**Restaurant delivery robot: product brief**

**Who needs it**
- A city catering service runs staff canteens and care-home dining rooms. Its waiters walk too far with full plates.
- It wants a self-driving carrier with two open shelves and a touchscreen. Staff load it and choose a table; it drives there and later returns to its dock.
- It buys by open tender, 300 robots a year, and its own fitters maintain them with hand tools.
- Mid-priced: cost matters, but so does a tidy look among guests.

**Carrying**
- 10 kg a shelf; 300 mm plates; dishes 160 mm high at the middle.
- Shelves 600 to 1,000 mm above the floor, reached from both sides.
- Someone leaning on a shelf edge with 200 N does no harm.

**Size**
- At most 1,250 mm high and 50 kg empty.
- Turns on the spot inside a 650 mm circle.

**Driving**
- 0.7 m/s, gaining speed at 0.5 m/s².
- Dry 5 degree ramps and 10 mm door sills.
- Brakes from 0.7 m/s within 0.3 m on a wet, level floor.
- Notices people, table legs and downward steps.
- One person can push it away when it is switched off.

**Power and dock**
- 24 V; 12 hours on a charge at an average of 40 W.
- Fits the docks already installed: 29 V, 5 A, 38 kHz infrared beacon. The robot's contacts are 7 mm round and stand out 13 mm, in three upright pairs, 41 and 61 mm above the floor, at the middle and, where they leave the body, 56 mm to each side. The middle pair carries the dock's enabling supply.

**Safety and surroundings**
- Indoors, with spilled soup and wet-mopped floors.
- Latching emergency stop with direct-opening contacts to IEC 60947-5-1. A 100 N slap on it does no damage.

**Service**
- Battery and all wheels change without taking off the bodywork.

---

**What the brief comes down to**

I aim at 40 kg empty, but adding up the pieces gives nearer 44 kg. I size for 44 + 20 = 64 kg, or 628 N. Three cases govern: a ramp taken while accelerating, a sill, and a hand on a shelf edge.

**1. A ring carries the shelves at both ends**

A rear mast with cantilevered shelves is simpler, but 200 N at a shelf's far end gives 200 × 0.342 = 68 N m at its root. Held at both ends, the shelf sees 200 × 0.342 / 4 = 17 N m. An upright ring does that, leaves both sides open and hides cables in its walls.

The shelves are 4 mm aluminium, with tops at 672 and 872 mm. If only 100 mm of width works, the stress is 17,100 / (100 × 4² / 6) = 64 N/mm². Bowed edges with 4 mm lips stop plates sliding off.

**2. Steel and aluminium carry the shelves, plastic covers the metal**

The ring is a hollow nylon shell with a 4 mm wall. Bolting through it would let the joint creep loose. So the shelves hang on a 2 mm aluminium lining, which stands in two saddles of a steel insert in the ring's foot. Four M8 bolts clamp insert, steel sleeves and neck plate.

Cone, collar and foot add up to 27 mm; the sleeves are 34 mm. A 10 mm foam pad, squeezed to 7 mm, fills the difference and keeps the shells tight. Below, eight aluminium posts in two tiers run down to a 5 mm S355 bottom plate.

**3. Two driven wheels on rockers, four casters**

Drive wheels on the centre line turn the robot about its own axis. On a rigid six-wheeled chassis, front casters on a 10 mm sill would lift the tyres by 10 × 188 / 338 = 5.6 mm, and drive is lost. Sprung drive wheels keep contact, but their grip stays at the spring's setting while the mass grows by 45% with payload.

I join each drive wheel to its rear caster by a rocker, pivoted 56 mm behind the axle. With casters trailing, the tyres take 150/206 × 132/188 = 51% of any central load, about 320 N laden.

A 10 mm sill turns the rocker by 5.0 degrees under the tyres and 2.8 the other way under the front casters. Rubber buffers stop it at 7 and 4 degrees.

The carrier is milled aluminium. Its 10 mm pin turns in bronze bushes in a steel fork, dowelled to the plate so that the wheel's toe is set without adjustment.

**4. Hub motors without gears**

Ramp, acceleration and 2% rolling resistance need 55 + 32 + 13 = 100 N, or 100 × 0.0825 / 2 = 4.1 N m a wheel. A bought 165 mm hub servo gives 5 N m rated and 12 N m peak, and runs free when off, so staff can push the robot. A geared motor would resist them. The price is that there is no parking brake.

At a 10 mm sill the front casters ask for at least 171 × 0.93 = 159 N; the hubs give 2 × 12 / 0.0825 = 291 N. From rest this needs friction of 0.6 or more, as the thrust also takes load off the tyres, so sills are taken rolling.

**5. Seeing round the base**

A scanner in the front skirt would see only forward. I put it in a gap between lid and cone, 183 to 206 mm up, where only four posts and a cable mast interrupt its view. Surfaces beside the beam are black. Five sonars, a front safety edge and a depth camera looking down for steps cover what one plane misses.

**6. Soup stays out of the electronics**

Every opening in the lid, screw holes apart, has a 4 mm upstand, and the covers close on foam. Base and body are joined electrically by one 17-pole plug on a hollow mast, so no cable lies open in the wet gap. Screen and stop leads run inside the ring; motor leads have slack for the rockers. The underside stays open at wheels and casters, with sheet wells over the tyres.

**7. Stopping and supply**

The stop has two direct-opening contacts, one passing 24 V and one 0 V, so a short between them also stops the robot. Either starts braking. After 1.0 s a timer independent of the firmware drops the drive relay, and the driver shorts the motor phases. The 24 V, 20 Ah pack sits low and central. Dock contacts are dead until the dock feeds the charge relay through the middle pair.

**Making 300 a year**

- Skirt, lid, cone and door: vacuum-formed ABS, then routed. Injection tools this large wouldn't pay at 300. Forming asks for draft and sloped upstands.
- Ring: rotationally moulded, since it is one closed hollow; openings are routed afterwards.
- Pod and dock strip: injection-moulded, as their seats and flanges can't come from one formed sheet.
- Chassis: laser-cut and folded sheet, with clinch nuts where sheet is too thin to tap.
- Carriers and forks: milled from bar, pivot bores reamed through the solid.
- Pin block and pod mount: printed nylon.
- Bought: hubs, casters, battery, driver, computer, sensors, screen, switches.

**Putting it together, and apart**

1. Weld the bumper rail to the plate; add rockers, wells, battery brackets and the wired deck.
2. Lower the skirt with its fittings; add lid and lid cover.
3. Build the ring: insert, screen, lining, shelves. Bolt collar, cone, neck plate, posts and cone floor under it.
4. Lower this body onto the chassis, screw it from below, and connect its plug through the service door.
5. Fit casters, hubs, battery and hatch from below.

Step 5 reverses with the bodywork on. The deck is reached through the service door, the cone floor and the lid cover.

**Check against the brief**

- Height 1,114 mm of 1,250: met. Turning circle 585 mm over the charging pins, and 585 + 60 = 645 mm with the wider base asked for below, of 650: met.
- Mass, 44 kg by estimate; the wider base, brakes and larger pack bring it closer to 50 kg: to be weighed.
- 300 mm plate between walls 344 mm apart: met. Dish height 196 mm below and 204 mm above, at the middle, for 160: met; the arch takes room from tall dishes near the upper shelf's ends.
- Shelf heights of 672 and 872 mm, within 600 to 1,000, and access from both sides: met.
- 10 kg a shelf and the 200 N lean: even with both on the same 100 mm, 64 × 298 / 200 = 95 N/mm² against a yield of at least 130 for 5052-H32, so plate strength met. At the bow's outermost point, 200 mm out, the lean tips with 200 × 0.071 = 14 N m against 350 × 0.129 = 45 N m from the empty body. The shelf's tape joints are to be tested.
- Stop slap: each rear neck bolt sees 100 × 506 / (2 × 127) = 199 N, and even a class 4.6 M8 bears about 8 kN: met; the nylon wall at the button is to be tested.
- Speed: 150 rpm gives 1.3 m/s for 0.7, met. Acceleration on the level, and torque on a dry ramp: met, with 4.1 N m of 5, or 4.1 × 70 / 64 = 4.5 at 50 kg empty. Accelerating up a ramp: missed. With the laden centre of mass an estimated 450 mm above the rocker pivots, the load shifts back by (0.087 + 0.051) × 450 = 62 mm, past the pivots at 56 mm, so the body heels on its rubber springs. The pivots must move back to 70 mm, and the casters outward by 30 mm with the skirt round them, as wet braking has little tyre load to spare. That keeps 180/250 × 148/218 = 49% of a central load on the tyres, and the longer wheelbase shifts less of it in braking. Bottom plate, bumper, lid, dock strip and leads have to be laid out again for the larger circle.
- Sill: travel and torque met; grip to be tested.
- Wet braking: at a friction of 0.21, 0.21 × 320 / 64 = 1.05 m/s², so 0.23 m. Braking also shifts load from the tyres to the front casters, which uses up most of the margin: to be tested.
- 12 hours: missed once the pack ages. 24 × 20 / 40 = 12 hours new, but 0.8 × 12 = 9.6 at 80% capacity. The pack must grow to 25 Ah, which gives 15 hours new and 12 at 80% capacity, weighs about 1 kg more and needs a longer bay. At the same width and height the pack is 220 × 25 / 20 = 275 mm long, and its bay would cut into the casters' openings, so it has to be laid out together with the wider base. The running time is then to be tested.
- Dock: pins 7 mm round and 13 mm out, 41 and 61 mm up, outer pairs at 280 × sin 11.5° = 56 mm, 38 kHz receivers, a 7.5 A breaker for 5 A: met. On the larger circle the outer pairs must keep their 56 mm.
- Stop contacts: latching, with direct opening, met as specified; the order must also name IEC 60947-5-1.
- Pushing when off: 0.02 × 628 = 13 N on the level, met. Battery and wheels come out from below with 3 and 5 mm hex keys: met.
- Spills, and detection of people, table legs and steps: to be tested.
- Price: not costed; parts and labour at 300 a year have to be added up before release.

Trade-offs I can't accept as they stand:
- With wheels blocked, a steady push at the stop begins to tip the empty body forward at about 350 × 0.15 / (0.906 − 0.055) = 62 N. Casters 30 mm further out raise this to 350 × 0.18 / 0.851 = 74 N. The brief's 100 N slap would then have to follow the button for 350 × (√(0.18² + 0.505²) − 0.505) / 100 = 0.11 m to tip the body over, even with its centre of mass as high as when laden, 0.505 m up: to be tested with the wheels blocked.
- A backward push at the same height begins to heel the empty body on its rubber springs at about 350 × 0.056 / (0.906 − 0.055) = 23 N. On the level it rolls away at 0.02 × 432 = 8.6 N with the key off, but at 8.6 + 2 × 0.6 / 0.0825 = 23 N while the driver holds it, so it may heel first. With the brakes below it can't roll, and heels until the buffers stop it at 4 degrees. Pivots at 70 mm raise the 23 N to 350 × 0.07 / 0.851 = 29 N; further back they would cost the tyres their grip. Full bowls at that angle, and a firmer push, are to be tested.
- Standing on a ramp: missed. After a stop there it creeps, so it must be parked on the level. The hub has at most 5.5 mm free beside its windings, so a hub with room for a brake has to be found, and a place for the release where a hand reaches it. The hubs need spring-applied brakes of at least 55 × 0.0825 / 2 = 2.3 N m each, with a hand release for pushing.

The model that follows has none of this yet. The wider base with its casters and pivots, the brakes and the larger pack hold up its release.

design.py (build123d, millimetres) builds the pieces and their assembly, and ends with product, the parts list, where each made piece names the folder of its shop programs. Its other words: bodies: what moves as one, the first standing still; joins: how the copies of a body hold; joints: a tree, each at 0 in the pose drawn; holds_by: the pair that keeps a setting, or hand, or load; stops: copies that meet at the end of a range; rolls: how it runs on the floor; cables: drawn only; order: each copy with the way it comes from, and how far; show: about six seconds of the product at work; along: threaded on before the wire is fixed; bends: pressed aside as the other moves; carries: the load of its use; yearly: how many are made in a year; spec: the ratings, loads, sizes and flows of such a product; drives: what moves each axis; tools: tool points with their payload. Part 1 of 3:

FILE: design.py
"""Restaurant delivery robot: an oval ring with two shelves and a touchscreen, on a round differential-drive base.

+x is forward, away from the screen. The shells have their origin on the robot's upright axis, at the floor.
"""
from functools import cache
from math import asin, atan2, cos, degrees, hypot, radians, sin, tan

from build123d import *


# Screws: clearance hole, and head (across, high, key)
CLEAR = {3: 3.4, 4: 4.5, 5: 5.5, 6: 6.6, 8: 9}
BUTTON_HEAD = {3: (5.7, 1.65, 2), 4: (7.6, 2.2, 2.5), 5: (9.5, 2.75, 3), 6: (10.5, 3.3, 4), 8: (14, 4.4, 5)}
CAP_HEAD = {6: (10, 6, 5), 8: (13, 8, 6)}
CLINCH_NUT = {4: (5.4, 7.9), 5: (6.4, 8.7)}  # hole, body
NUT_H, WASHER, RIVET_NUT = 4.7, (9, 4.3, 0.8), (6, 7, 10)  # M5 nut; M4 washer; M4 rivet nut: hole, head, length
HEAT_INSERT, FLAT_HEAD_D = {3: (4, 5), 4: (5, 6), 5: (6, 8)}, 9  # heat-set inserts: hole, length; flat head of an M4 rivet nut
WELD_NUT, WELD_COLLAR, WELD_HOLE = (8, 14, 6.5), (10.4, 8, 0.9), 10.5  # M8, DIN 929, with its centring collar
SEAL_T, SEAL_FITTED, SEAL_W = 1, 0.7, 4  # foam tape under the screen frame, the service door and the lid's cover
EDGE_BREAK = 0.5  # on the cut edges of bottom plate, lining and shelf lips, where a hand meets them

# Skirt and lid, these are formed ABS
SHELL = 3
SKIRT_R, SKIRT_LOW, SKIRT_TOP, SKIRT_DRAFT = 280, 32, 163, 3
SHOULDER_Z, SHOULDER_R, SKIRT_EDGE = 78, 135, 6
SKIRT_MOUTH_R, SKIRT_SCREW_R, SKIRT_HOLE = 216, 224, 5.5  # flange under the lid
NOTCH_TOP, BUMPER_ANGLE = 55, 104
LID_R, LID_KNEE, LID_FLAT_R, LID_TOP, LID_GAP = 239, (233, 175), 208, 183, 0.5
UPSTAND, UPSTAND_LAND, LID_SEAL, LID_SEAL_R = 4, 3.5, 5, 230.5  # a rim round each opening and a foam strip keep spills out of the base
LID_WAY_X, LID_WAY, COVER_LAP, COVER_SCREW = -7, (354, 144, 30), 15, (105, 82)  # opening over boards, driver and scanner
BREAKER_ANGLE, BREAKER_Z, BREAKER_D, BREAKER, BREAKER_BACK = 90, 120, 12, (29, 14, 30), 5.5  # in the skirt's left side
STRIP_Z, STRIP_L, STRIP_H, STRIP_SUNK, STRIP_LAP = 85, 336, 34, 1, 5
RECEIVER_ANGLES, RECEIVER_D, RECEIVER_L = (165, 180, 195), 5, 14
PIN_ANGLES, PIN_HEIGHTS, PIN_D, PIN_OUT, PIN_SHANK = (168.5, 180, 191.5), (41, 61), 7, 13, 24
PIN_TIP = 2.5
PIN_PLAIN, PIN_CENTRE, PIN_HOLE, PIN_BLOCK_T, PIN_BLOCK_ANGLE, LINK_T, LINK_W = 9, 1.6, 5.2, 9, 14, 1, 12
ARM_Y, ARM_W, ARM_FOOT, ARM_H, ARM_LEAD_IN = 27, 12, 20, 11, 1.5  # the pin block's two arms
METER_Z, METER_FACE, METER_CUT, METER_CORNER, METER_DEEP, METER_LCD = 138, (62, 33), (58, 28), 3.5, 15, (46, 19)
KEY_Z, KEY_D, KEY_DEEP = 113, 12, 20
SONAR_Z, SONAR_ANGLES, SONAR_FACE, SONAR_CUT = 88, (-66, -33, 0, 33, 66), (49, 23), (44, 18)
SONAR_EYE, SONAR_PITCH, SONAR_DEEP = 16, 26, 18
BUMPER_R, BUMPER_Z, BUMPER_H = 289, 34, 17

# Cone, collar and the ring's foot: the neck is a rounded oblong (length, width, corner)
CONE_R, CONE_LOW, CONE_TOP, CONE_EDGE, CONE_FLAT = 232, 206, 376, 4, 2
NECK_PLAN, COLLAR_H, COLLAR_SLOPE = (254, 356, 112), 20, 30
FOOT_Z, FOOT_INSET, FOOT_EDGE = CONE_TOP + COLLAR_H, 14, 6
GASKET_INSET, GASKET, GROOVE = 25, (5, 3), (6, 2)  # a foam strip in each of the collar's faces: width, height
NECK_PAD, NECK_PAD_FITTED = 10, 7  # foam between neck plate and cone; it still presses if cone, collar and foot add up to 1 less or 2 more
DOOR_WAY, DOOR_PANEL, DOOR_T, DOOR_SCREW, DOOR_SAG = (150, 106, 20), (166, 148, 28), 2.5, 65, 24  # service door in the cone's left side

# Ring, here rotationally moulded nylon with a rolled lining
OPENING_HALF, OPENING_LOW, OPENING_TOP, OPENING_CORNER = 172, 430, 1076, 152
ARCH_Z = OPENING_TOP - OPENING_HALF
RING_HALF, RING_DEEP, RING_WALL, LINING_T, LINING_GAP = 169, 38, 4, 2, 3
RIM, RIM_EDGE, RING_SHOULDER, RING_SHOULDER_R = 13, 9, (34, 138), 60
SHELF_HEIGHTS, SHELF_T, SHELF_BOW, SHELF_GAP, SHELF_EDGE = (672, 872), 4, 31, 1, 0.8
LIP_W, LIP_H, LIP_SHORT = 7, 4, 5
LEDGE, LEDGE_T, LEDGE_L, LEDGE_SCREW_Y, LEDGE_SCREW_DOWN = 15, 2, 328, (-130, 0, 130), 9
SCREEN_X, SCREEN_Z, SCREEN_LEAN = -178.5, 1044, 40
HOOD_W, HOOD_H, HOOD_CHIN, HOOD_ROOF, HOOD_BLEND = 264, 183, 52, 15, 4
HOOD_EDGE = 6
FRAME, FRAME_WINDOW, FRAME_T = (260, 176), (230, 154), 3
DISPLAY, DISPLAY_LIT, DISPLAY_DEEP, DISPLAY_PLAY = (240, 162), (210, 125), 18, 1
DISPLAY_LENS, DISPLAY_LENS_UP = 3, 70
YOKE_HALF, YOKE_W, YOKE_SCREW, ACCESS_D = 124, 40, 40, 10
STOP_Z, STOP_D, STOP_CAP_D, STOP_OUT, STOP_TRAVEL, STOP_DEEP = 906, 22, 29, 19, 4, 26  # 22 mm panel hole, IEC 60947-5-1
CAMERA_Z, CAMERA_D, CAMERA_DEEP = 900, 12, 16
POD_ROOT, POD_FRONT = (130, 986, 180, 136, 38), (238, 1002, 126, 66, 24)  # x, z, width, height, corner
POD_WALL, POD_DRAFT, VISOR_DRAFT, POD_CABLE_ANGLE, POD_CHEEK_X, SPRUE_HOLE = 2.5, 1, 8, 31, 208, 5
POD_PAD, POD_PAD_T, POD_BORE, POD_SPIGOT_PLAY, POD_NUT_Y, POD_NUT_SUNK = (94, 52, 6), 4, 32, 0.5, 32, 0.3  # the bore passes USB plugs
POD_RIB_T, POD_SHELF_T, POD_BOSS, POD_NOTCH = 5, 3, {3: 8, 4: 10}, 16
VISOR, VISOR_T, EYES, EYES_DEEP = (112, 52, 17), 2, (100, 40, 11), 9
EYE, EYE_PITCH, EYE_WINDOW, EYE_SCREW_Y = 32, 44, 35, 44
DEPTH_X, DEPTH_CAMERA, DEPTH_LENS, DEPTH_PITCH = 220, (60, 17, 11), 8, 20  # in the pod's chin; it watches the floor ahead for steps
DEPTH_BACK, DEPTH_WINDOW, DEPTH_SCREW_Y, DEPTH_TAPPED = 5, 10, 22.5, 5  # it stands clear of the chin, so that the pod draws off over it

# Chassis
PLATE_R, PLATE_Z, BASE_T, PLATE_T, HEAVY_SHEET, SHEET = 270, 33, 5, 4, 3, 2
PLATE_TOP = PLATE_Z + BASE_T
PIN_NOTCH, RAIL_H, RAIL_HOLE = (230, 55), 18, (10, 44, 6)  # notch: x, half width; hole: angle, height, diameter
BRACKET_ANGLES, BRACKET_W, BRACKET_WEB_R, BRACKET_FOOT_R = (62, 118, 242, 298), 24, 235, 249
POST_X, POST_Y, POST_D, POST_HEX, POST_THREAD, STUD_L = 80, 100, 20, 19, 18, 16
STUD_CORE, STUD_RELIEF, POST_CLEAR, SCANNER_CLEAR = 6.2, 2.5, 25, 80
BATTERY, BATTERY_PLUG, STRAP_X, STRAP_W, FOOT, ANGLE_W, ANGLE_H = (220, 150, 75), (30, 24), 45, 25, 22, 50, 26  # plug: width and depth of its recess
PAD, PAD_FITTED, SIDE_PAD, SIDE_PAD_FITTED = (STRAP_W, 130, 8), 5.5, (3, STRAP_W, 20), 2  # foam, squeezed by a third
BAY, HATCH_LAP, HATCH_SCREW, HATCH_EAR = [size + 2 * SIDE_PAD_FITTED for size in BATTERY[:2]], 4, (123, 40), 20
STRAP_Z = PLATE_Z + BATTERY[2] + PAD_FITTED
SUPPORT_X, SUPPORT_Y, SUPPORT_L, LID_STANDOFF_L, STANDOFF_HEX, STANDOFF_STUD = 106, 100, 80, 60, 8, 7
DECK_Z, DECK_REAR, DECK_FRONT, DECK_W, DECK_EAR = PLATE_TOP + SUPPORT_L, -185, 192, 160, 22
DECK_TOP = DECK_Z + SHEET
FLOOR_Z, FLOOR_T, FLOOR_R, FLOOR_WAY = 208, 3, 223, (410, 172)
FLOOR_TOP = FLOOR_Z + FLOOR_T
NECK_Z = CONE_TOP - SHELL - NECK_PAD_FITTED - PLATE_T
NECK_PLATE, NECK_CIRCLE, NECK_WINDOW, HEAD_ROOM = (220, 300, 85), 180, 56, 16.5
SLEEVE_D, SLEEVE_L = 16, NECK_PAD_FITTED + SHELL + COLLAR_H + RING_WALL
INSERT_Z, INSERT_L, INSERT_HALF, INSERT_H, INSERT_SLOT = FOOT_Z + RING_WALL, 160, 88, 38, (116, 50)
CABLE_X, CABLE_HOLE, GROMMET_BORE, GROMMET_D, GROMMET_LIP = 68, 40, 28, 44, 2
MAST, MAST_D, MAST_TOP, MAST_CLEAR, MAST_CIRCLE, MAST_TAPPED, MAST_EAR = (-20, 108), 28, 222, 34, 18, 8, 38
MAST_BORE, MAST_DEEP, MAST_THREAD, MAST_WINDOW, MAST_WINDOW_Z = 18.5, 80, (20, 1.5, 14), 18, 173  # M20 x 1.5, for the socket

# Drive wheels
WHEEL_R, WHEEL_W, TRACK, RIM_R = 82.5, 45, 360, 65
AXLE_D, AXLE_FLATS, AXLE_L = 17, 14, 65
BEARING_D, BEARING_W, BEARING_SPLIT, BEARING_Y = 35, 10, 22.8, (-21, 9)  # 6003-2RS
STATOR_R, AIR_GAP, SLOTS, POLES, DRUM_R = 56, 0.6, 27, 30, 60
WELL_T, WELL_HALF, WELL_TOP, WELL_Y, WELL_DEEP, WELL_FOOT, WELL_SCREW = 1, 91, 177, 207, 51, 20, (50, 11)
WHEEL_SLOT, AXLE_NOTCH = (170, 51), (52, 86)  # the wheel drops out through both, with its lead and plug; notch: width, inner edge
MOTOR_PLUG, MOTOR_PLUG_D, MOTOR_PLUG_L = (-50, 92.5, 105), 16, 40

# Casters: the front pair stands under the chassis, the rear pair under the rockers
CASTER_CIRCLE, CASTER_ANGLE, REAR_CASTER_X, CASTER_R, CASTER_W, CASTER_TRAIL, CASTER_H = 420, 36, -168, 37.5, 22, 20, 100
CASTER_PLATE, CASTER_HOLES, CASTER_PIT, REAR_PIT, PIT_MOUTH = 60, 46, 120, 124, 80
MOUNT_HALF, MOUNT_W, MOUNT_SCREW = 60, 64, 76

# Rockers: on each side one beam joins drive wheel and rear caster, and the chassis rests on its pivot, so the tyres take over half of any load
ROCKER_Y, PIVOT_X, PIVOT_Z, PIVOT_D, PIVOT_PLAY = 132, -56, 55, 10, 0.04
BUMP, DROOP = 7, 4  # degrees; a 12 mm sill takes 6 under the tyres and 3.3 under the front casters
CARRIER_W, CARRIER_Z, CARRIER_FRONT = 30, 76, 76
CARRIER_LANDS = ((-104, 53), (-66, 46), (-41, CARRIER_Z), (27, 68), (52, 57))  # x and height: rear buffer, pivot, axle, rubber spring, front buffer
CLAMP_X, CARRIER_THREAD, CAP, SET_SCREW_L, SET_SCREW_SUNK = 15, 14, (50, 30, 8), 10, 28
SLOT_W, SLOT_DEEP, LEAD_IN = AXLE_D + 0.05, WHEEL_R + AXLE_FLATS / 2 - CARRIER_Z, 0.5
BUSH_D, BUSH_L, BUSH_FLANGE, BUSH_TIGHT = 12, 7, (18, 1), 0.04
FORK, FORK_BASE, FORK_PITCH, DOWEL = (30, 45, 30), 6, 20, (4, 10)
DOWEL_SLOT = (DOWEL[0] + 1, DOWEL[0] + 0.02)  # in the plate, along the line of a fork's two dowels: length, width
FORK_GAP = CARRIER_W + 2 * BUSH_FLANGE[1] + 0.2
CASTER_ARM_T, CASTER_ARM_W, CASTER_ARM_FRONT, CASTER_ARM_SCREWS = 6, 36, -30, [(-94, 0), (-40, 0)]
BUFFER_X, BUFFER_D, BUFFER_H, BUFFER_STUD = (-88, 64), 20, 10, 10
RUBBER_SPRING_X, RUBBER_SPRING_H = 39, 30  # 16 N/mm; it touches at ride height, and cushions the droop

# Electrics
BOARD_T, BOARD_LIFT, BOARD_MARGIN, CLINCH_D = 1.6, 8, 6, 4.2
BOARD_Z = DECK_TOP + BOARD_LIFT
POWER_X, POWER_BOARD, MOTION_X, MOTION_BOARD = -125, (110, 110), 102, (64, 120)
POWER_SOCKETS = {"battery": (-44, 30), "drive": (45, 30), "key": (-49, 4), "meter": (-49, -7), "charge": (-47, -26), "stop": (49, 1), "computer": (47, -14),
                 "driver": (49, -30), "link": (26, -49), "receiver 0": (-6, -49), "receiver 1": (-19, -49), "receiver 2": (-32, -49)}
MOTION_SOCKETS = {"link": (-26, -32), "can": (-26, 28), "computer": (-26, 0), "bumper": (4, 54), **{f"sonar {k}": (25, 18 * (k - 2)) for k in range(5)}}
XT60_PITCH, VH_PITCH, SOCKET_HEIGHT = 7.2, 3.96, {"XT60": 15.5, "VH": 9.5, "XH": 7, "PH": 6}
DRIVER_X, DRIVER, DRIVER_SCREWS = 13, (97, 150, 31), (70, 138)
SCANNER_X, SCANNER_Z, SCANNER_D, SCANNER_H, SCANNER_SCREWS, STAND_HALF, STAND_W = 164, 167, 76, 41, (32, 40), 34, 50
COMPUTER_Y, COMPUTER, COMPUTER_SCREWS, PORT_PITCH, PORT_Z = -150, (130, 100, 40), (144, 50), 17, 26
BODY_PLUG_D, BODY_PLUG_L, BODY_PLUG_UP, BARREL_D, BARREL_H = 26, 55, 7, 23, 20  # M23 round connector
SIDE_UNIT, ROUTER, SPEAKER, EAR_PITCH = (55, 158), (80, 56, 25), (70, 70, 32), 94

SCREEN = Plane((SCREEN_X, 0, SCREEN_Z), x_dir=(0, -1, 0), z_dir=(-cos(radians(SCREEN_LEAN)), 0, sin(radians(SCREEN_LEAN))))
GLASS = SCREEN.offset(SEAL_FITTED)
DOOR = Plane((0, (CONE_R + NECK_PLAN[1] / 2) / 2, (CONE_LOW + CONE_TOP) / 2), x_dir=(-1, 0, 0), z_dir=(0, CONE_TOP - CONE_LOW, CONE_R - NECK_PLAN[1] / 2))
POD_FACE = Plane((POD_FRONT[0], 0, POD_FRONT[1]), x_dir=(0, 1, 0), z_dir=(1, 0, 0))
UP, FLIP = Vector(0, 0, 1), Rot(180, 0, 0)
ON_BASE = (Align.CENTER, Align.CENTER, Align.MIN)
UNDER = (Align.CENTER, Align.CENTER, Align.MAX)


# Places

def corners(x, y, about=(0, 0)):
    return [(about[0] + i * x, about[1] + j * y) for i, j in ((1, 1), (-1, 1), (-1, -1), (1, -1))]


def polar(radius, angle):
    return radius * cos(radians(angle)), radius * sin(radians(angle))


def both_sides(points):
    return [(side * x, side * y) for side in (1, -1) for x, y in points]


def left_and_right(points, shift=0):
    """Points given about a rocker's middle plane, on the left rocker and then on the right one."""
    return [(x + shift, y + k * ROCKER_Y) for k in (1, -1) for x, y in points]


def board_holes(size, x=0):
    return corners(size[0] / 2 - BOARD_MARGIN, size[1] / 2 - BOARD_MARGIN, (x, 0))


def skirt_point(z):
    """Radius of the skirt at a height, and how far its wall leans in there."""
    draft = radians(SKIRT_DRAFT)
    lean = asin(sin(draft) + max(z - SHOULDER_Z, 0) / SHOULDER_R)
    return SKIRT_R - (min(z, SHOULDER_Z) - SKIRT_LOW) * tan(draft) - SHOULDER_R * (cos(draft) - cos(lean)), degrees(lean)


def on_skirt(angle, z, cut_height=0):
    """A plane on the skirt, facing out. A flat bezel sinks until it meets the edges of its cut-out."""
    radius, lean = skirt_point(z)
    out = Vector(*polar(cos(radians(lean)), angle), sin(radians(lean)))
    return Plane((*polar(radius, angle), z), x_dir=(*polar(1, angle + 90), 0), z_dir=out).offset(-cut_height**2 / (8 * SHOULDER_R))


POSTS, SUPPORTS, ROCKERS = corners(POST_X, POST_Y), corners(SUPPORT_X, SUPPORT_Y), [Pos(0, k * ROCKER_Y) for k in (1, -1)]
FRONT_CASTERS, REAR_CASTERS = [polar(CASTER_CIRCLE / 2, k * CASTER_ANGLE) for k in (1, -1)], left_and_right([(REAR_CASTER_X, 0)])
CASTERS = FRONT_CASTERS + REAR_CASTERS
PITS = [Pos(x, y) * Rot(0, 0, degrees(atan2(y, x)) + 90) for x, y in CASTERS]
MOUNTS, CASTER_SEATS = PITS[:2], PITS[:2] + [Pos(spot) for spot in REAR_CASTERS]
CASTER_PATTERN = corners(CASTER_HOLES / 2, CASTER_HOLES / 2)
CASTER_SCREWS = [seat * Pos(spot) for seat in CASTER_SEATS for spot in CASTER_PATTERN]
FORKS = left_and_right([(PIVOT_X, 0)])
PIVOTS = [Plane((x, y, PIVOT_Z), z_dir=(0, 1, 0)) for x, y in FORKS]
FORK_SCREWS, FORK_DOWELS = [(0, k * FORK_PITCH / 2) for k in (1, -1)], [(k * FORK_PITCH / 2, 0) for k in (1, -1)]
CLAMP_SCREWS, BUFFERS, RUBBER_SPRINGS = [(CLAMP_X, 0), (-CLAMP_X, 0)], left_and_right([(x, 0) for x in BUFFER_X]), left_and_right([(RUBBER_SPRING_X, 0)])
NECK_BOLTS = [polar(NECK_CIRCLE / 2, 45 + 90 * k) for k in range(4)]
CABLE_WAYS = [(-CABLE_X, 0), (CABLE_X, 0)]
MAST_HOLES = [polar(MAST_CIRCLE / 2, 90 + 120 * k) for k in range(3)]
MAST_SCREWS = [(MAST[0] + x, MAST[1] + y) for x, y in MAST_HOLES]
LID_OPENINGS = {POST_CLEAR: POSTS, MAST_CLEAR: [MAST], SCANNER_CLEAR: [(SCANNER_X, 0)]}
COVER_SCREWS = corners(*COVER_SCREW)
DOOR_HOLES = [(0, DOOR_SCREW), (0, -DOOR_SCREW)]
DOOR_NUTS = [DOOR.location * Pos(spot) for spot in DOOR_HOLES]
BLOCK_SCREWS = [(ARM_FOOT / 2 + 2 - PIN_NOTCH[0], k * ARM_Y) for k in (1, -1)]
MOUNT_SCREWS = [tuple((seat * Pos(k * MOUNT_SCREW, 0)).position)[:2] for seat in MOUNTS for k in (1, -1)]
WELL_SCREWS = both_sides([(k * WELL_SCREW[0], WELL_Y + WELL_SCREW[1]) for k in (1, -1)])
FOOT_SCREW = SHEET + FOOT / 2 + 1
STRAP_SCREWS = corners(STRAP_X, BAY[1] / 2 + FOOT_SCREW)
ANGLE_SCREWS = corners(BAY[0] / 2 + FOOT_SCREW, ANGLE_W / 4)
HATCH_SCREWS = corners(*HATCH_SCREW)
SIDE_PADS = [Pos(x, 0) * Rot(0, 0, a) * Pos(size / 2, 0, PLATE_TOP + ANGLE_H - 1)
             for x, size, angles in ((STRAP_X, BAY[1], (90, -90)), (-STRAP_X, BAY[1], (90, -90)), (0, BAY[0], (0, 180))) for a in angles]
BRACKET_SCREWS = [polar(BRACKET_FOOT_R, a) for a in BRACKET_ANGLES]
SKIRT_SCREWS = [polar(SKIRT_SCREW_R, a) for a in BRACKET_ANGLES]
BOARD_SCREWS = board_holes(POWER_BOARD, POWER_X) + board_holes(MOTION_BOARD, MOTION_X)
DECK_SCREWS = corners(DRIVER_SCREWS[0] / 2, DRIVER_SCREWS[1] / 2, (DRIVER_X, 0)) + [(SCANNER_X, k * (STAND_HALF + FOOT_SCREW)) for k in (1, -1)]
ROUTER_AT, SPEAKER_AT = (-SIDE_UNIT[0], SIDE_UNIT[1]), SIDE_UNIT
FLOOR_SCREWS = corners(COMPUTER_SCREWS[0] / 2, COMPUTER_SCREWS[1] / 2, (0, COMPUTER_Y)) + [(x + k * EAR_PITCH / 2, y) for x, y in (ROUTER_AT, SPEAKER_AT) for k in (1, -1)]
SCANNER_HOLES = corners(SCANNER_SCREWS[0] / 2, SCANNER_SCREWS[1] / 2)
SIDES = [Rot(0, 0, 0), Rot(0, 0, 180)]
HUBS = [side * Pos(0, TRACK / 2, WHEEL_R) for side in SIDES]
PINS = [on_skirt(a, z) for a in PIN_ANGLES for z in PIN_HEIGHTS]
LINK_DEEP = SHELL + PIN_BLOCK_T + 0.1 + NUT_H + LINK_T
LINKS = [on_skirt(a, sum(PIN_HEIGHTS) / 2).offset(-LINK_DEEP) for a in PIN_ANGLES]
RECEIVERS = [on_skirt(a, STRIP_Z).offset(-STRIP_SUNK) for a in RECEIVER_ANGLES]
SONARS = [on_skirt(a, SONAR_Z, SONAR_CUT[1]) for a in SONAR_ANGLES]
METER, KEY = on_skirt(180, METER_Z, METER_CUT[1]), on_skirt(180, KEY_Z, KEY_D)
RESET = on_skirt(BREAKER_ANGLE, BREAKER_Z)
STOP = Plane((-OPENING_HALF - RING_DEEP, 0, STOP_Z), x_dir=(0, -1, 0), z_dir=(-1, 0, 0))
STOP_ACCESS = STOP.offset(-RING_DEEP)
CHIN_Z = POD_ROOT[1] - POD_ROOT[3] / 2
CHIN_SLOPE = (POD_FRONT[1] - POD_FRONT[3] / 2 - CHIN_Z) / (POD_FRONT[0] - POD_ROOT[0])
CHIN = Plane((DEPTH_X, 0, CHIN_Z + CHIN_SLOPE * (DEPTH_X - POD_ROOT[0])), x_dir=(0, 1, 0), z_dir=(CHIN_SLOPE, 0, -1))
DEPTH_SEAT, EYE_SEAT = CHIN.offset(-DEPTH_BACK - DEPTH_CAMERA[2]), POD_FACE.offset(-VISOR_T - EYES_DEEP)
DEPTH_HOLES, EYE_HOLES = [(k * DEPTH_SCREW_Y, 0) for k in (1, -1)], [(k * EYE_SCREW_Y, 0) for k in (1, -1)]
CHEEK_SLOPE = (POD_ROOT[2] - POD_FRONT[2]) / 2 / (POD_FRONT[0] - POD_ROOT[0])
CHEEKS = [Plane((POD_CHEEK_X, k * (POD_ROOT[2] / 2 - CHEEK_SLOPE * (POD_CHEEK_X - POD_ROOT[0])), POD_FRONT[1]), z_dir=(CHEEK_SLOPE, k, 0)) for k in (1, -1)]
CHEEK_POSTS = [cheek.offset(-POD_WALL * (1 + CHEEK_SLOPE) / hypot(1, CHEEK_SLOPE)) for cheek in CHEEKS]
DEPTH_LENSES = [(k * DEPTH_PITCH, 0) for k in (-1, 0, 1)]
RAIL_WAY = Plane((*polar(PLATE_R, RAIL_HOLE[0]), RAIL_HOLE[1]), z_dir=(*polar(1, RAIL_HOLE[0]), 0))
CAMERA = Plane((OPENING_HALF + RING_DEEP, 0, CAMERA_Z), x_dir=(0, 1, 0), z_dir=(1, 0, 0))
POD_CABLE = Plane((0, 0, ARCH_Z), x_dir=(0, 1, 0), z_dir=(cos(radians(POD_CABLE_ANGLE)), 0, sin(radians(POD_CABLE_ANGLE)))).offset(OPENING_HALF + RING_DEEP)
POD_NUTS = [POD_CABLE.location * Pos(k * POD_NUT_Y, 0, -POD_NUT_SUNK) for k in (1, -1)]
LEDGES = [side * Pos(OPENING_HALF, 0, z - SHELF_T) for z in SHELF_HEIGHTS for side in SIDES]
LEDGE_SCREWS = [ledge * Pos(-LEDGE_T, y, -LEDGE_SCREW_DOWN) * Rot(0, -90, 0) for ledge in LEDGES for y in LEDGE_SCREW_Y]
LEDGE_NUTS = [screw * Pos(0, 0, -LEDGE_T) for screw in LEDGE_SCREWS]
YOKE = GLASS.offset(-DISPLAY_DEEP)
YOKE_SCREWS = [YOKE.location * Pos(k * YOKE_SCREW, 0, -SHEET) * FLIP for k in (1, -1)]
YOKE_ACCESS = [screw * Pos(0, 0, 32) for screw in YOKE_SCREWS]


# Shared features

def holes(points, d):
    """Round holes in a sketch."""
    with BuildSketch() as sketch:
        with Locations(*points):
            Circle(d / 2)
    return sketch.sketch


def bores(places, d, depth):
    """Drill bodies that go in along the planes' -z."""
    with BuildPart() as drills:
        with Locations(*places):
            Cylinder(d / 2, 2 * depth)
    return drills.part


def hat_line(half, height, foot=FOOT, thick=SHEET):
    """Middle line of a hat section: its inside half width and height, and the length of its feet."""
    web, toe = half + thick / 2, half + thick + foot
    return [(-toe, thick / 2), (-web, thick / 2), (-web, height + thick / 2), (web, height + thick / 2), (web, thick / 2), (toe, thick / 2)]


def bent_strip(line, width, thick=SHEET):
    """A strip bent along its middle line (x, z), with an inside radius of one thickness."""
    with BuildPart() as strip:
        with BuildSketch(Plane.XZ):
            with BuildLine():
                FilletPolyline(*line, radius=1.5 * thick)
            trace(line_width=thick)
        extrude(amount=width / 2, both=True)
    return strip.part


def turned(outline, axis=Axis.Z):
    """A body of revolution from (radius, length) corners."""
    with BuildPart() as body:
        with BuildSketch(Plane.XZ if axis == Axis.Z else Plane.XY):
            Polygon(*outline, align=None)
        revolve(axis=axis)
    return body.part


def sector(half_angle, low, high, about=0):
    """A slice of the room round the upright axis."""
    with BuildPart() as room:
        with BuildSketch(Plane.XZ.rotated((0, 0, about - half_angle))):
            Polygon((SKIRT_MOUTH_R, low), (2 * SKIRT_R, low), (2 * SKIRT_R, high), (SKIRT_MOUTH_R, high), align=None)
        revolve(revolution_arc=2 * half_angle)
    return room.part


# Skirt and what sits in it

@cache
def skirt_body(inset=0, low=SKIRT_LOW):
    with BuildPart() as body:
        with BuildSketch(Plane.XZ) as section:
            with BuildLine():
                knee, top = (skirt_point(SHOULDER_Z)[0], SHOULDER_Z), (skirt_point(SKIRT_TOP)[0], SKIRT_TOP)
                wall = Line((skirt_point(0)[0], 0), knee)
                TangentArc(knee, top, tangent=wall % 1)
                Polyline(top, (-SKIRT_R, SKIRT_TOP), (-SKIRT_R, 0), wall @ 0)
            make_face()
            fillet(section.vertices().group_by(Axis.Y)[-1].sort_by(Axis.X)[-1], max(SKIRT_EDGE, inset + 1))
            if inset:
                offset(amount=-inset)
            with Locations((0, low)):
                Rectangle(2 * SKIRT_R, SKIRT_TOP, align=Align.MIN, mode=Mode.INTERSECT)
        revolve()
    return body.part


def strip_window(grow=0):
    """The long window's outline, drawn through the skirt's rear."""
    with BuildPart() as window:
        with BuildSketch(Plane.YZ.offset(-SKIRT_R / 2)):
            with Locations((0, STRIP_Z)):
                SlotOverall(STRIP_L + 2 * grow, STRIP_H + 2 * grow)
        extrude(amount=-SKIRT_R)
    return window.part


def make_skirt():
    with BuildPart() as skirt:
        add(skirt_body())
        add(skirt_body(SHELL, SKIRT_LOW - 1), mode=Mode.SUBTRACT)
        with BuildSketch(Plane.XY.offset(SKIRT_TOP)):
            Circle(SKIRT_MOUTH_R)
            add(holes(SKIRT_SCREWS, SKIRT_HOLE))
        extrude(amount=2 * SHELL, both=True, mode=Mode.SUBTRACT)
        add(sector(BUMPER_ANGLE, 0, NOTCH_TOP), mode=Mode.SUBTRACT)
        add(strip_window(), mode=Mode.SUBTRACT)
        with BuildSketch(METER):
            RectangleRounded(*METER_CUT, METER_CORNER)
        extrude(amount=3 * SHELL, both=True, mode=Mode.SUBTRACT)
        with BuildSketch(*SONARS):
            SlotOverall(*SONAR_CUT)
        extrude(amount=3 * SHELL, both=True, mode=Mode.SUBTRACT)
        add(bores([KEY], KEY_D + 0.2, 2 * SHELL), mode=Mode.SUBTRACT)
        add(bores([RESET], BREAKER_D + 0.2, 2 * SHELL), mode=Mode.SUBTRACT)
        add(bores(PINS, PIN_HOLE, 2 * SHELL), mode=Mode.SUBTRACT)
    return skirt.part


def strip_moulding():
    """Grey strip: it fills the window, and its flange is bonded behind the wall."""
    with BuildPart() as flange:
        add(skirt_body(SHELL))
        add(strip_window(STRIP_LAP), mode=Mode.INTERSECT)
        split(bisect_by=Plane.XY.offset(STRIP_Z - STRIP_H / 2 - 1))
        with BuildSketch(Plane.YZ):  # room for the key switch's nut
            with Locations((0, KEY_Z)):
                Circle(KEY_D / 2 + 4)
        extrude(amount=-SKIRT_R, mode=Mode.SUBTRACT)
    with BuildPart() as strip:
        add(skirt_body(STRIP_SUNK))
        add(strip_window(-0.4), mode=Mode.INTERSECT)
        add(flange.part)
        add(skirt_body(SHELL + 2, SKIRT_LOW - 1), mode=Mode.SUBTRACT)
    return strip.part


def make_dock_strip():
    with BuildPart() as strip:
        add(strip_moulding())
        add(bores(RECEIVERS, RECEIVER_D + 0.2, 2 * SHELL), mode=Mode.SUBTRACT)
    return strip.part


def make_pin_block():  # its arms butt against the bottom plate's edge and are screwed to it, so that the chassis takes the dock's push
    low, high, root, edge = SKIRT_LOW + 2, STRIP_Z - STRIP_H / 2 - 1.5, SHELL + PIN_BLOCK_T / 2 - SKIRT_R, -PIN_NOTCH[0]
    with BuildPart() as block:
        add(skirt_body(SHELL))
        add(skirt_body(SHELL + PIN_BLOCK_T, SKIRT_LOW - 1), mode=Mode.SUBTRACT)
        add(sector(PIN_BLOCK_ANGLE, low, high, 180), mode=Mode.INTERSECT)
        with BuildSketch(Plane.XZ.offset(ARM_Y), Plane.XZ.offset(-ARM_Y)):
            Polygon((root, low), (edge - ARM_LEAD_IN, low), (edge, low + ARM_LEAD_IN), (edge, PLATE_TOP), (edge + ARM_FOOT, PLATE_TOP), (edge + ARM_FOOT, PLATE_TOP + ARM_H),
                    (edge, PLATE_TOP + ARM_H), (root, PIN_HEIGHTS[1]), align=None)
        extrude(amount=ARM_W / 2, both=True)
        add(bores(PINS, PIN_HOLE, 2 * PIN_BLOCK_T), mode=Mode.SUBTRACT)
        add(bores(at(BLOCK_SCREWS, PLATE_TOP), HEAT_INSERT[5][0], 2 * ARM_H), mode=Mode.SUBTRACT)
    return block.part


def make_charging_pin():
    with BuildPart() as pin:
        Cylinder(PIN_D / 2, PIN_OUT, align=ON_BASE)
        fillet(pin.edges().sort_by(Axis.Z)[-1], PIN_TIP)
        Cylinder(2.5, PIN_SHANK, align=UNDER)  # plain in the wall, then M5
        chamfer(pin.edges().sort_by(Axis.Z)[0], 0.5)
        with Locations((0, 0, -PIN_SHANK)):  # centre hole
            Cone(PIN_CENTRE / 2, 0, PIN_CENTRE / 2 / tan(radians(30)), align=ON_BASE, mode=Mode.SUBTRACT)
    return pin.part


def make_pin_link():  # joins an upright pair of pins between their two nuts, and has their lead soldered to it
    pitch = PIN_HEIGHTS[1] - PIN_HEIGHTS[0]
    with BuildPart() as link:
        with BuildSketch():
            SlotCenterToCenter(pitch, LINK_W, rotation=90)
            add(holes([(0, pitch / 2), (0, -pitch / 2)], CLEAR[5]), mode=Mode.SUBTRACT)
        extrude(amount=LINK_T)
    return link.part


def snap_barbs(height):
    """A sprung barb above and below a snap-in case; they catch behind the shell."""
    with BuildPart() as barbs:
        with BuildSketch(Plane.YZ):
            catch = -SHELL - 0.1
            Polygon((height / 2 - 1, catch), (height / 2 + 0.5, catch), (height / 2 - 0.3, catch - 5), (height / 2 - 1, catch - 5), align=None)
            mirror(about=Plane.YZ)
        extrude(amount=4, both=True)
    return barbs.part


def make_sonar():
    with BuildPart() as sonar:
        with BuildSketch():
            SlotOverall(*SONAR_FACE)
        extrude(amount=2.5)
        fillet(sonar.edges().group_by(Axis.Z)[-1], 1)
        with BuildSketch():
            SlotOverall(SONAR_CUT[0] - 0.4, SONAR_CUT[1] - 0.4)
        extrude(amount=-SONAR_DEEP)
        add(snap_barbs(SONAR_CUT[1]))
        with BuildSketch(Plane.XY.offset(1)):
            add(holes([(SONAR_PITCH / 2, 0), (-SONAR_PITCH / 2, 0)], SONAR_EYE))
        extrude(amount=2, mode=Mode.SUBTRACT)
    return sonar.part


def make_sonar_eye():
    with BuildPart() as eye:
        Cylinder(SONAR_EYE / 2, 2, align=ON_BASE)
        with Locations((0, 0, 2)):
            Hole(SONAR_EYE / 2 - 2, 1.2)
    return eye.part


def make_meter():
    with BuildPart() as meter:
        with BuildSketch():
            RectangleRounded(*METER_FACE, 2)
            SlotOverall(METER_FACE[0] + 7, 14)
        extrude(amount=3)
        with BuildSketch():
            RectangleRounded(METER_CUT[0] - 0.4, METER_CUT[1] - 0.4, METER_CORNER)
        extrude(amount=-METER_DEEP)
        add(snap_barbs(METER_CUT[1]))
        with Locations((0, 0, 1)):
            Box(*METER_LCD, 2, align=ON_BASE, mode=Mode.SUBTRACT)
        add(make_meter_display(), mode=Mode.SUBTRACT)
    return meter.part


def make_meter_display():
    with BuildPart() as display:
        Box(METER_LCD[0] + 2, METER_LCD[1] + 2, 2, align=ON_BASE)  # its edge lies behind the bezel
    return display.part


def make_key_switch():
    with BuildPart() as switch:
        add(turned([(0, -KEY_DEEP), (KEY_D / 2, -KEY_DEEP), (KEY_D / 2, 0), (7.5, 0), (7.5, 1.5), (6.5, 3), (4, 3), (4, -8), (4.8, -8), (4.8, -10), (0, -10)]))
    return switch.part


def make_key():
    with BuildPart() as key:
        add(turned([(0, -9.95), (4.7, -9.95), (4.7, -8.05), (3.95, -8.05), (3.95, 4), (0, 4)]))
        with BuildSketch(Plane.YZ):
            with Locations((0, 11.5)):
                RectangleRounded(14, 16, 4)
            with Locations((0, 15)):
                Circle(2, mode=Mode.SUBTRACT)
        extrude(amount=2, both=True)
    return key.part


def make_breaker():
    r, shoulder = BREAKER_D / 2, -SHELL - 0.2
    with BuildPart() as breaker:
        add(turned([(0, -BREAKER_BACK), (r + 1.5, -BREAKER_BACK), (r + 1.5, shoulder), (r, shoulder), (r, 5), (3, 5), (3, 10), (0, 10)]))
        with Locations((0, 0, -BREAKER_BACK)):
            Box(*BREAKER, align=UNDER)
    return breaker.part


def make_breaker_boot():  # its nut holds the breaker, and the button is pressed through its cap
    r = BREAKER_D / 2
    with BuildPart() as boot:
        add(turned([(r, 0), (r + 2, 0), (r + 2, 5), (5, 8), (5, 12), (0, 12), (0, 10.5), (3.5, 10.5), (3.5, 7), (r, 5.5)]))
        fillet(boot.edges().sort_by(Axis.Z)[-1], 1.5)
        add(make_nut(BREAKER_D, 17, 4))
    return boot.part


def make_receiver():
    shoulder = -SHELL - 2 + STRIP_SUNK - 0.15
    with BuildPart() as receiver:
        add(turned([(0, -0.2), (RECEIVER_D / 2, -0.2), (RECEIVER_D / 2, shoulder), (5, shoulder), (5, -RECEIVER_L), (0, -RECEIVER_L)]))
    return receiver.part


def make_bumper_rail():
    with BuildPart() as rail:
        with BuildSketch(Plane.XZ.rotated((0, 0, 1 - BUMPER_ANGLE))):
            with Locations((PLATE_R, 0)):
                Rectangle(SHEET, RAIL_H, align=Align.MIN)
        revolve(revolution_arc=2 * BUMPER_ANGLE - 2)
        add(bores([Pos(0, 0, -BUMPER_Z) * RAIL_WAY.location], RAIL_HOLE[2], 2 * SHEET), mode=Mode.SUBTRACT)
    return rail.part


def make_rail_grommet():
    r = RAIL_HOLE[2] / 2
    return turned([(1.5, -1.5), (r + 1.5, -1.5), (r + 1.5, 0), (r, 0), (r, SHEET - 0.1), (1.5, SHEET - 0.1)])


def make_bumper():
    back = PLATE_R + SHEET
    with BuildPart() as bumper:
        with BuildSketch(Plane.XZ.rotated((0, 0, 1 - BUMPER_ANGLE))) as section:
            Polygon((back, 0), (BUMPER_R, 0), (BUMPER_R, BUMPER_H), (back, BUMPER_H), align=None)
            fillet(section.vertices().group_by(Axis.X)[-1], 4)
        revolve(revolution_arc=2 * BUMPER_ANGLE - 2)
        with BuildSketch():  # the ends run out into the skirt
            Polygon(polar(SKIRT_R - 3, BUMPER_ANGLE), polar(BUMPER_R + 2, BUMPER_ANGLE - 15), polar(BUMPER_R + 9, BUMPER_ANGLE), align=None)
            mirror(about=Plane.XZ)
        extrude(amount=2 * BUMPER_H, both=True, mode=Mode.SUBTRACT)
    return bumper.part


# Lid, cone and collar

def lid_way(grow=0):
    with BuildSketch() as way:
        with Locations((LID_WAY_X, 0)):
            RectangleRounded(LID_WAY[0] + 2 * grow, LID_WAY[1] + 2 * grow, LID_WAY[2] + grow)
    return way.sketch


def lid_body(inset=0, low=SKIRT_TOP + LID_GAP):
    flare = (LID_R - LID_KNEE[0]) / (LID_KNEE[1] - SKIRT_TOP)
    hem = (LID_R + 20 * flare, SKIRT_TOP - 20)
    with BuildPart() as body:
        with BuildSketch(Plane.XZ) as section:
            Polygon((-LID_R, hem[1]), hem, LID_KNEE, (LID_FLAT_R, LID_TOP), (-LID_R, LID_TOP), align=None)
            fillet(section.vertices().sort_by_distance((*LID_KNEE, 0))[0], 14)
            fillet(section.vertices().sort_by_distance((LID_FLAT_R, LID_TOP, 0))[0], 25)
            if inset:
                offset(amount=-inset)
            with Locations((0, low)):
                Rectangle(2 * LID_R, LID_TOP, align=Align.MIN, mode=Mode.INTERSECT)
        revolve()
        for d, points in LID_OPENINGS.items():  # upstands with 45 degree flanks
            crest = d / 2 + UPSTAND_LAND - inset * tan(radians(22.5))
            with Locations(*at(points, LID_TOP + UPSTAND - inset)):
                Cone(crest + 2 * UPSTAND, crest, 2 * UPSTAND, align=UNDER)
        with BuildSketch(Plane.XY.offset(LID_TOP - UPSTAND - inset)):  # the cover's seat
            add(lid_way(COVER_LAP + 1 + 2 * UPSTAND - inset * tan(radians(22.5))))
        extrude(amount=2 * UPSTAND, taper=45)
    return body.part


def make_lid():
    with BuildPart() as lid:
        add(lid_body())
        add(lid_body(SHELL, SKIRT_TOP - 1), mode=Mode.SUBTRACT)
        with BuildSketch(Plane.XY.offset(LID_TOP)):
            for d, points in LID_OPENINGS.items():
                add(holes(points, d))
            add(lid_way())
            add(holes(SUPPORTS, CLEAR[5]))
            add(holes(COVER_SCREWS, RIVET_NUT[0]))
        extrude(amount=2 * SHELL, both=True, mode=Mode.SUBTRACT)
    return lid.part


def make_lid_cover():  # its screws are reached through the door and the cone's floor, and it slides out backward through the scanner's gap
    with BuildSketch() as outline:
        add(lid_way(COVER_LAP))
        with Locations((SCANNER_X + SCANNER_CLEAR / 2, 0)):
            SlotCenterToCenter(SCANNER_CLEAR, SCANNER_CLEAR, mode=Mode.SUBTRACT)
        fillet(outline.vertices().sort_by_distance((LID_WAY_X + LID_WAY[0] / 2 + COVER_LAP, 0, 0))[:2], 1)
    return plate(outline.sketch, SHEET, {CLEAR[4]: COVER_SCREWS})


def make_cover_seal():
    with BuildPart() as seal:
        with BuildSketch():
            add(lid_way(1 + SEAL_W))
            add(lid_way(1), mode=Mode.SUBTRACT)
            add(holes([(SCANNER_X, 0)], SCANNER_CLEAR + 2), mode=Mode.SUBTRACT)
        extrude(amount=SEAL_T)
    return seal.part


def make_lid_seal():  # the lid's wall presses on its outer corner
    return make_tube(2 * (LID_SEAL_R + LID_SEAL), 2 * LID_SEAL_R, LID_SEAL)


def neck_plan(inset=0):
    with BuildSketch() as plan:
        RectangleRounded(NECK_PLAN[0] - 2 * inset, NECK_PLAN[1] - 2 * inset, NECK_PLAN[2] - inset)
    return plan.sketch


def neck_window():
    with BuildSketch() as window:
        SlotCenterToCenter(2 * CABLE_X, NECK_WINDOW)
    return window.sketch


@cache
def cone_body(inset=0, low=CONE_LOW):
    """Round at the bottom, the neck's oblong at the top."""
    top = (NECK_PLAN[0] / 2, NECK_PLAN[1] / 2)
    slopes = [(CONE_R - half) / (CONE_TOP - CONE_LOW) for half in top]
    with BuildPart() as body:
        for z in (low, CONE_TOP - inset):
            rise = (z - CONE_LOW) / (CONE_TOP - CONE_LOW)
            half_x, half_y = (CONE_R - slope * (z - CONE_LOW) - inset * hypot(1, slope) for slope in slopes)
            straight = CONE_FLAT + rise * (top[0] - NECK_PLAN[2] - CONE_FLAT)
            with BuildSketch(Plane.XY.offset(z)):
                RectangleRounded(2 * half_x, 2 * half_y, half_x - straight)
        loft(ruled=True)
        fillet(body.edges().group_by(Axis.Z)[-1], CONE_EDGE + SHELL - inset)
    return body.part


def door_way(grow=0):
    with BuildSketch() as way:
        RectangleRounded(DOOR_WAY[0] + 2 * grow, DOOR_WAY[1] + 2 * grow, DOOR_WAY[2] + grow)
    return way.sketch


def make_cone():
    with BuildPart() as cone:
        add(cone_body())
        add(cone_body(SHELL, CONE_LOW - 1), mode=Mode.SUBTRACT)
        with BuildSketch(Plane.XY.offset(CONE_TOP)):
            add(neck_window())
            add(holes(NECK_BOLTS, HEAD_ROOM))
        extrude(amount=2 * SHELL, both=True, mode=Mode.SUBTRACT)
        with BuildSketch(DOOR):
            add(door_way())
            add(holes(DOOR_HOLES, RIVET_NUT[0]))
        extrude(amount=DOOR_SAG, both=True, mode=Mode.SUBTRACT)
    return cone.part


def on_cone(outline, gap, thick):
    """A skin that follows the cone at a gap, trimmed to an outline; about the middle of the door's opening."""
    with BuildPart() as skin:
        extrude(outline, amount=DOOR_SAG, both=True)
        add(DOOR.to_local_coords(cone_body(-gap - thick)), mode=Mode.INTERSECT)
        add(DOOR.to_local_coords(cone_body(-gap)), mode=Mode.SUBTRACT)
    return skin.part


def door_outline():
    with BuildSketch() as outline:
        RectangleRounded(*DOOR_PANEL)
    return outline.sketch


def make_service_door():  # a hand reaches the body's plug, the computer, the neck bolts and, under the lid's cover, the deck
    with BuildPart() as door:
        add(on_cone(door_outline(), SEAL_FITTED, DOOR_T))
        with Locations(*DOOR_HOLES):
            Hole(CLEAR[4] / 2)
    return door.part


def make_door_seal():
    with BuildSketch() as band:
        add(door_way(1 + SEAL_W))
        add(door_way(1), mode=Mode.SUBTRACT)
    return on_cone(band.sketch, 0, SEAL_T)


def gasket_band(width):  # runs outside the window and the sleeves, under the flat of the ring's foot
    with BuildSketch() as band:
        add(neck_plan(GASKET_INSET - width / 2))
        add(neck_plan(GASKET_INSET + width / 2), mode=Mode.SUBTRACT)
    return band.sketch


def make_collar():
    with BuildPart() as collar:
        with BuildSketch():
            add(neck_plan())
        extrude(amount=COLLAR_H, taper=COLLAR_SLOPE)
        with BuildSketch():
            add(neck_window())
            add(holes(NECK_BOLTS, HEAD_ROOM))
        extrude(amount=COLLAR_H, mode=Mode.SUBTRACT)
        with BuildSketch(Plane.XY, Plane.XY.offset(COLLAR_H - GROOVE[1])):
            add(gasket_band(GROOVE[0]))
        extrude(amount=GROOVE[1], mode=Mode.SUBTRACT)
    return collar.part


def make_collar_gasket():
    with BuildPart() as gasket:
        extrude(gasket_band(GASKET[0]), amount=GASKET[1], dir=UP)
    return gasket.part


def make_neck_pad():  # presses cone and collar up against the ring's foot with about 400 N, twice what closes their gaskets
    length, width, corner = NECK_PLATE
    with BuildPart() as pad:
        with BuildSketch():
            RectangleRounded(length, width, corner)
            RectangleRounded(length - 2 * NECK_PAD, width - 2 * NECK_PAD, corner - NECK_PAD, mode=Mode.SUBTRACT)
        extrude(amount=NECK_PAD)
    return pad.part


def make_neck_sleeve():  # 7 longer than cone, collar and foot together, so that the neck bolts clamp steel only
    with BuildPart() as sleeve:
        Cylinder(SLEEVE_D / 2, SLEEVE_L, align=ON_BASE)
        chamfer(sleeve.edges().filter_by(GeomType.CIRCLE), 0.5)
        Hole(CLEAR[8] / 2)
    return sleeve.part

# Ring

def opening(grow=0):
    """The side opening as (x, z): a half circle above, two round corners below."""
    half, low = OPENING_HALF + grow, OPENING_LOW - grow
    with BuildSketch() as outline:
        with BuildLine():
            FilletPolyline((half, ARCH_Z), (half, low), (-half, low), (-half, ARCH_Z), radius=OPENING_CORNER + grow)
            ThreePointArc((-half, ARCH_Z), (0, ARCH_Z + half), (half, ARCH_Z))
        make_face()
    return outline.sketch


def ring_section(inset):
    """The ring's wall, outward from the opening: a crown, two shoulders and two rims."""
    deep, half = RING_SHOULDER
    with BuildSketch() as section:
        with BuildLine():
            Polyline((deep, half), (RIM, RING_HALF), (-RING_DEEP, RING_HALF), (-RING_DEEP, -RING_HALF), (RIM, -RING_HALF), (deep, -half))
            ThreePointArc((deep, -half), (RING_DEEP, 0), (deep, half))
        make_face()
        fillet(section.vertices().filter_by_position(Axis.X, deep - 1, deep + 1), RING_SHOULDER_R)
        fillet(section.vertices().filter_by_position(Axis.X, RIM - 1, RIM + 1), RIM_EDGE)
        if inset:
            offset(amount=-inset)
    return section.sketch


def hood_body(inset):
    brow, chin = (SCREEN.from_local_coords((0, k * HOOD_H / 2, 0)) for k in (1, -1))
    brow, chin = Vector(brow.X, brow.Z), Vector(chin.X, chin.Z)
    with BuildPart() as hood:
        with BuildSketch(Plane.XZ):
            Polygon(chin, chin + Vector(polar(105, -HOOD_CHIN)), brow + Vector(polar(95, -HOOD_ROOF)), brow, align=None)
            if inset:
                offset(amount=-inset)
        extrude(amount=HOOD_W / 2 - inset, both=True)
        fillet(hood.edges(), HOOD_EDGE - inset)
    return hood.part


@cache
def ring_body(inset=0):
    """The ring as it leaves its mould, closed at both sides."""
    path = (Plane.XZ * opening()).face().outer_wire()
    with BuildPart() as body:
        with BuildSketch(Plane.XY.offset(ARCH_Z)):
            with Locations((OPENING_HALF, 0)):
                add(ring_section(inset))
        sweep(path=path)
        with BuildSketch(Plane.XZ):
            add(opening(-RING_DEEP / 2))
        extrude(amount=RING_HALF - inset, both=True)
        with BuildSketch(Plane.XY.offset(CONE_TOP)):
            add(neck_plan(FOOT_INSET + inset))
        extrude(amount=120)
        split(bisect_by=Plane.XY.offset(FOOT_Z + inset))
        add(hood_body(inset))
        fillet(body.edges(Select.NEW), HOOD_BLEND + inset)
        fillet(body.faces().sort_by(Axis.Z)[0].edges(), FOOT_EDGE - inset)
    return body.part


def display_cut(grow=0):
    with BuildSketch() as cut:
        RectangleRounded(DISPLAY[0] + DISPLAY_PLAY + 2 * grow, DISPLAY[1] + DISPLAY_PLAY + 2 * grow, 4 + grow)
    return cut.sketch


def make_ring():
    with BuildPart() as ring:
        add(ring_body())
        add(ring_body(RING_WALL), mode=Mode.SUBTRACT)
        with BuildSketch(Plane.XZ):
            add(opening(LINING_T + LINING_GAP))
        extrude(amount=2 * RING_HALF, both=True, mode=Mode.SUBTRACT)
        with BuildSketch(SCREEN):
            add(display_cut())
        extrude(amount=RING_WALL + 1, both=True, mode=Mode.SUBTRACT)
        with BuildSketch(Plane.XY.offset(FOOT_Z)):
            add(holes(NECK_BOLTS, HEAD_ROOM))
            add(holes(CABLE_WAYS, CABLE_HOLE))
        extrude(amount=RING_WALL + 1, both=True, mode=Mode.SUBTRACT)
        for places, d in (([STOP], STOP_D + 0.3), ([CAMERA], CAMERA_D + 0.2), ([POD_CABLE], CABLE_HOLE)):
            add(bores(places, d, 2 * RING_WALL), mode=Mode.SUBTRACT)
        with Locations(*POD_NUTS):
            CounterSinkHole(RIVET_NUT[0] / 2, RIVET_NUT[1] / 2, 2 * RING_WALL, 90)
    return ring.part


def band(inner, outer, half_width):
    """A band round the side opening, between two distances from it."""
    with BuildPart() as hoop:
        with BuildSketch(Plane.XZ):
            add(opening(outer))
            add(opening(inner), mode=Mode.SUBTRACT)
        extrude(amount=half_width, both=True)
    return hoop.part


def make_lining():
    with BuildPart() as lining:
        add(band(0, LINING_T, RING_HALF))
        rims = lining.faces().filter_by(Plane.XZ)
        chamfer([edge for rim in rims for edge in rim.inner_wires()[0].edges()], EDGE_BREAK)  # the outer edges lie in the bond line
        with Locations(*LEDGE_NUTS):
            CounterSinkHole(RIVET_NUT[0] / 2, RIVET_NUT[1] / 2, 2 * LINING_T, 90)
        add(bores(YOKE_ACCESS, ACCESS_D, 4 * LINING_T), mode=Mode.SUBTRACT)  # for the screen's two screws
        add(bores([STOP_ACCESS], CABLE_HOLE, 4 * LINING_T), mode=Mode.SUBTRACT)  # for a socket spanner on the stop switch's nut
    return lining.part


def make_access_plug():
    with BuildPart() as plug:
        add(band(-GROMMET_LIP, LINING_T + GROMMET_LIP, GROMMET_D))
        add(bores([STOP_ACCESS], GROMMET_D, 4 * LINING_T), mode=Mode.INTERSECT)
        add(make_lining(), mode=Mode.SUBTRACT)
    return plug.part


def make_bond_line():  # seals and steadies the lining, which stands on the foot insert; elastic, as the conditioned nylon moves by 0.7 at the crown indoors
    return band(LINING_T, LINING_T + LINING_GAP, RING_WALL / 2)


def make_ledge():
    with BuildPart() as ledge:
        with BuildSketch(Plane.XZ):
            Rectangle(LEDGE, LEDGE_T, align=Align.MAX)
            Rectangle(LEDGE_T, LEDGE, align=Align.MAX)
        extrude(amount=LEDGE_L / 2, both=True)
        with BuildSketch(Plane.YZ):
            add(holes([(y, -LEDGE_SCREW_DOWN) for y in LEDGE_SCREW_Y], CLEAR[4]))
        extrude(amount=-LEDGE_T, mode=Mode.SUBTRACT)
    return ledge.part


def shelf_outline():
    x, y = OPENING_HALF - SHELF_GAP, RING_HALF - SHELF_GAP
    with BuildSketch() as outline:
        with BuildLine():
            for k in (1, -1):
                ThreePointArc((-k * x, k * y), (0, k * (RING_HALF + SHELF_BOW)), (k * x, k * y))
                Line((k * x, k * y), (k * x, -k * y))
        make_face()
        fillet(outline.vertices(), 3)
    return outline.sketch


def make_shelf():
    with BuildPart() as shelf:
        extrude(shelf_outline(), amount=SHELF_T, dir=UP)
        chamfer(shelf.edges().filter_by(Plane.XY), SHELF_EDGE)
    return shelf.part


def make_shelf_lip():  # along each bowed edge; cut apart from its shelf and bonded on
    half, rise = OPENING_HALF - SHELF_GAP, SHELF_BOW + SHELF_GAP
    edge = (half**2 + rise**2) / (2 * rise)
    middle = edge - SHELF_EDGE - LIP_W / 2
    angle = degrees(asin((half - LIP_SHORT) / middle))
    with BuildPart() as lip:
        with BuildSketch():
            with BuildLine(mode=Mode.PRIVATE):
                arc = CenterArc((0, RING_HALF + SHELF_BOW - edge), middle, 90 - angle, 2 * angle)
            SlotArc(arc, LIP_W)
        extrude(amount=LIP_H, dir=UP)
        chamfer(lip.edges().group_by(Axis.Z)[-1], EDGE_BREAK)
    return lip.part


def make_screen_seal():
    with BuildPart() as seal:
        with BuildSketch():
            add(display_cut(SEAL_W))
            add(display_cut(), mode=Mode.SUBTRACT)
        extrude(amount=SEAL_T)
    return seal.part


def make_screen_frame():
    with BuildPart() as frame:
        with BuildSketch():
            RectangleRounded(*FRAME, 2)
            RectangleRounded(*FRAME_WINDOW, 1, mode=Mode.SUBTRACT)
        extrude(amount=FRAME_T)
    return frame.part


def make_display():
    with BuildPart() as display:
        with BuildSketch():
            RectangleRounded(*DISPLAY, 4)
        extrude(amount=-DISPLAY_DEEP)
        Box(*DISPLAY_LIT, 2, align=UNDER, mode=Mode.SUBTRACT)
        with Locations((0, DISPLAY_LENS_UP)):
            Hole(DISPLAY_LENS / 2, 0.5)
        with Locations((30, -36, -DISPLAY_DEEP)):  # socket
            Box(24, 20, 11, align=UNDER)
        add(bores([Pos(k * YOKE_SCREW, 0, -DISPLAY_DEEP) for k in (1, -1)], 4, 8), mode=Mode.SUBTRACT)
    return display.part


def make_display_panel():
    with BuildPart() as panel:
        Box(*DISPLAY_LIT, 2, align=UNDER)
    return panel.part


YOKE_LEG = DISPLAY_DEEP - RING_WALL - SEAL_FITTED
YOKE_LINE = [(k * (YOKE_HALF - SHEET / 2), z) for k, z in ((-1, YOKE_LEG), (-1, -SHEET / 2), (1, -SHEET / 2), (1, YOKE_LEG))]


def make_screen_yoke():
    # Its legs are bedded in adhesive with the display screwed on, which makes up for a thin wall; a thick wall springs its long arms back.
    with BuildPart() as yoke:
        add(bent_strip(YOKE_LINE, YOKE_W))
        with Locations((YOKE_SCREW, 0), (-YOKE_SCREW, 0)):
            Hole(CLEAR[4] / 2)
    return yoke.part


def make_stop_switch():
    r, seat = STOP_D / 2, STOP_OUT - 8 - STOP_TRAVEL
    with BuildPart() as switch:
        add(turned([(0, -STOP_DEEP), (r - 1, -STOP_DEEP), (r - 1, -14), (r, -14), (r, 0), (12.5, 0), (12.5, 2.5), (10, 3.5), (10, seat), (6, seat), (6, -4), (8, -4), (8, -7 - STOP_TRAVEL), (0, -7 - STOP_TRAVEL)]))
    return switch.part


def make_stop_button():
    r, under = STOP_CAP_D / 2, STOP_OUT - 8
    with BuildPart() as button:
        add(turned([(0, -6), (7.9, -6), (7.9, -4), (5.95, -4), (5.95, under), (r, under), (r, STOP_OUT), (0, STOP_OUT)]))
        fillet(button.edges().sort_by(Axis.Z)[-1], 3.5)
    return button.part


def make_camera():
    r, catch = CAMERA_D / 2, -RING_WALL - 0.2
    with BuildPart() as camera:
        add(turned([(0, -CAMERA_DEEP), (r, -CAMERA_DEEP), (r, catch - 4), (r + 0.5, catch), (r, catch), (r, 0), (8, 0), (7.5, 2), (4.5, 2), (3.5, 1), (0, 1)]))
    return camera.part


def pod_body(inset=0):
    with BuildPart() as body:
        for x, z, width, height, corner in (POD_ROOT, POD_FRONT):
            with BuildSketch(Plane((x - inset, 0, z), x_dir=(0, 1, 0), z_dir=(1, 0, 0))):
                RectangleRounded(width - 2 * inset, height - 2 * inset, corner - inset)
        loft()
        if not inset:
            fillet(body.edges().group_by(Axis.X)[-1], 4)
    return body.part
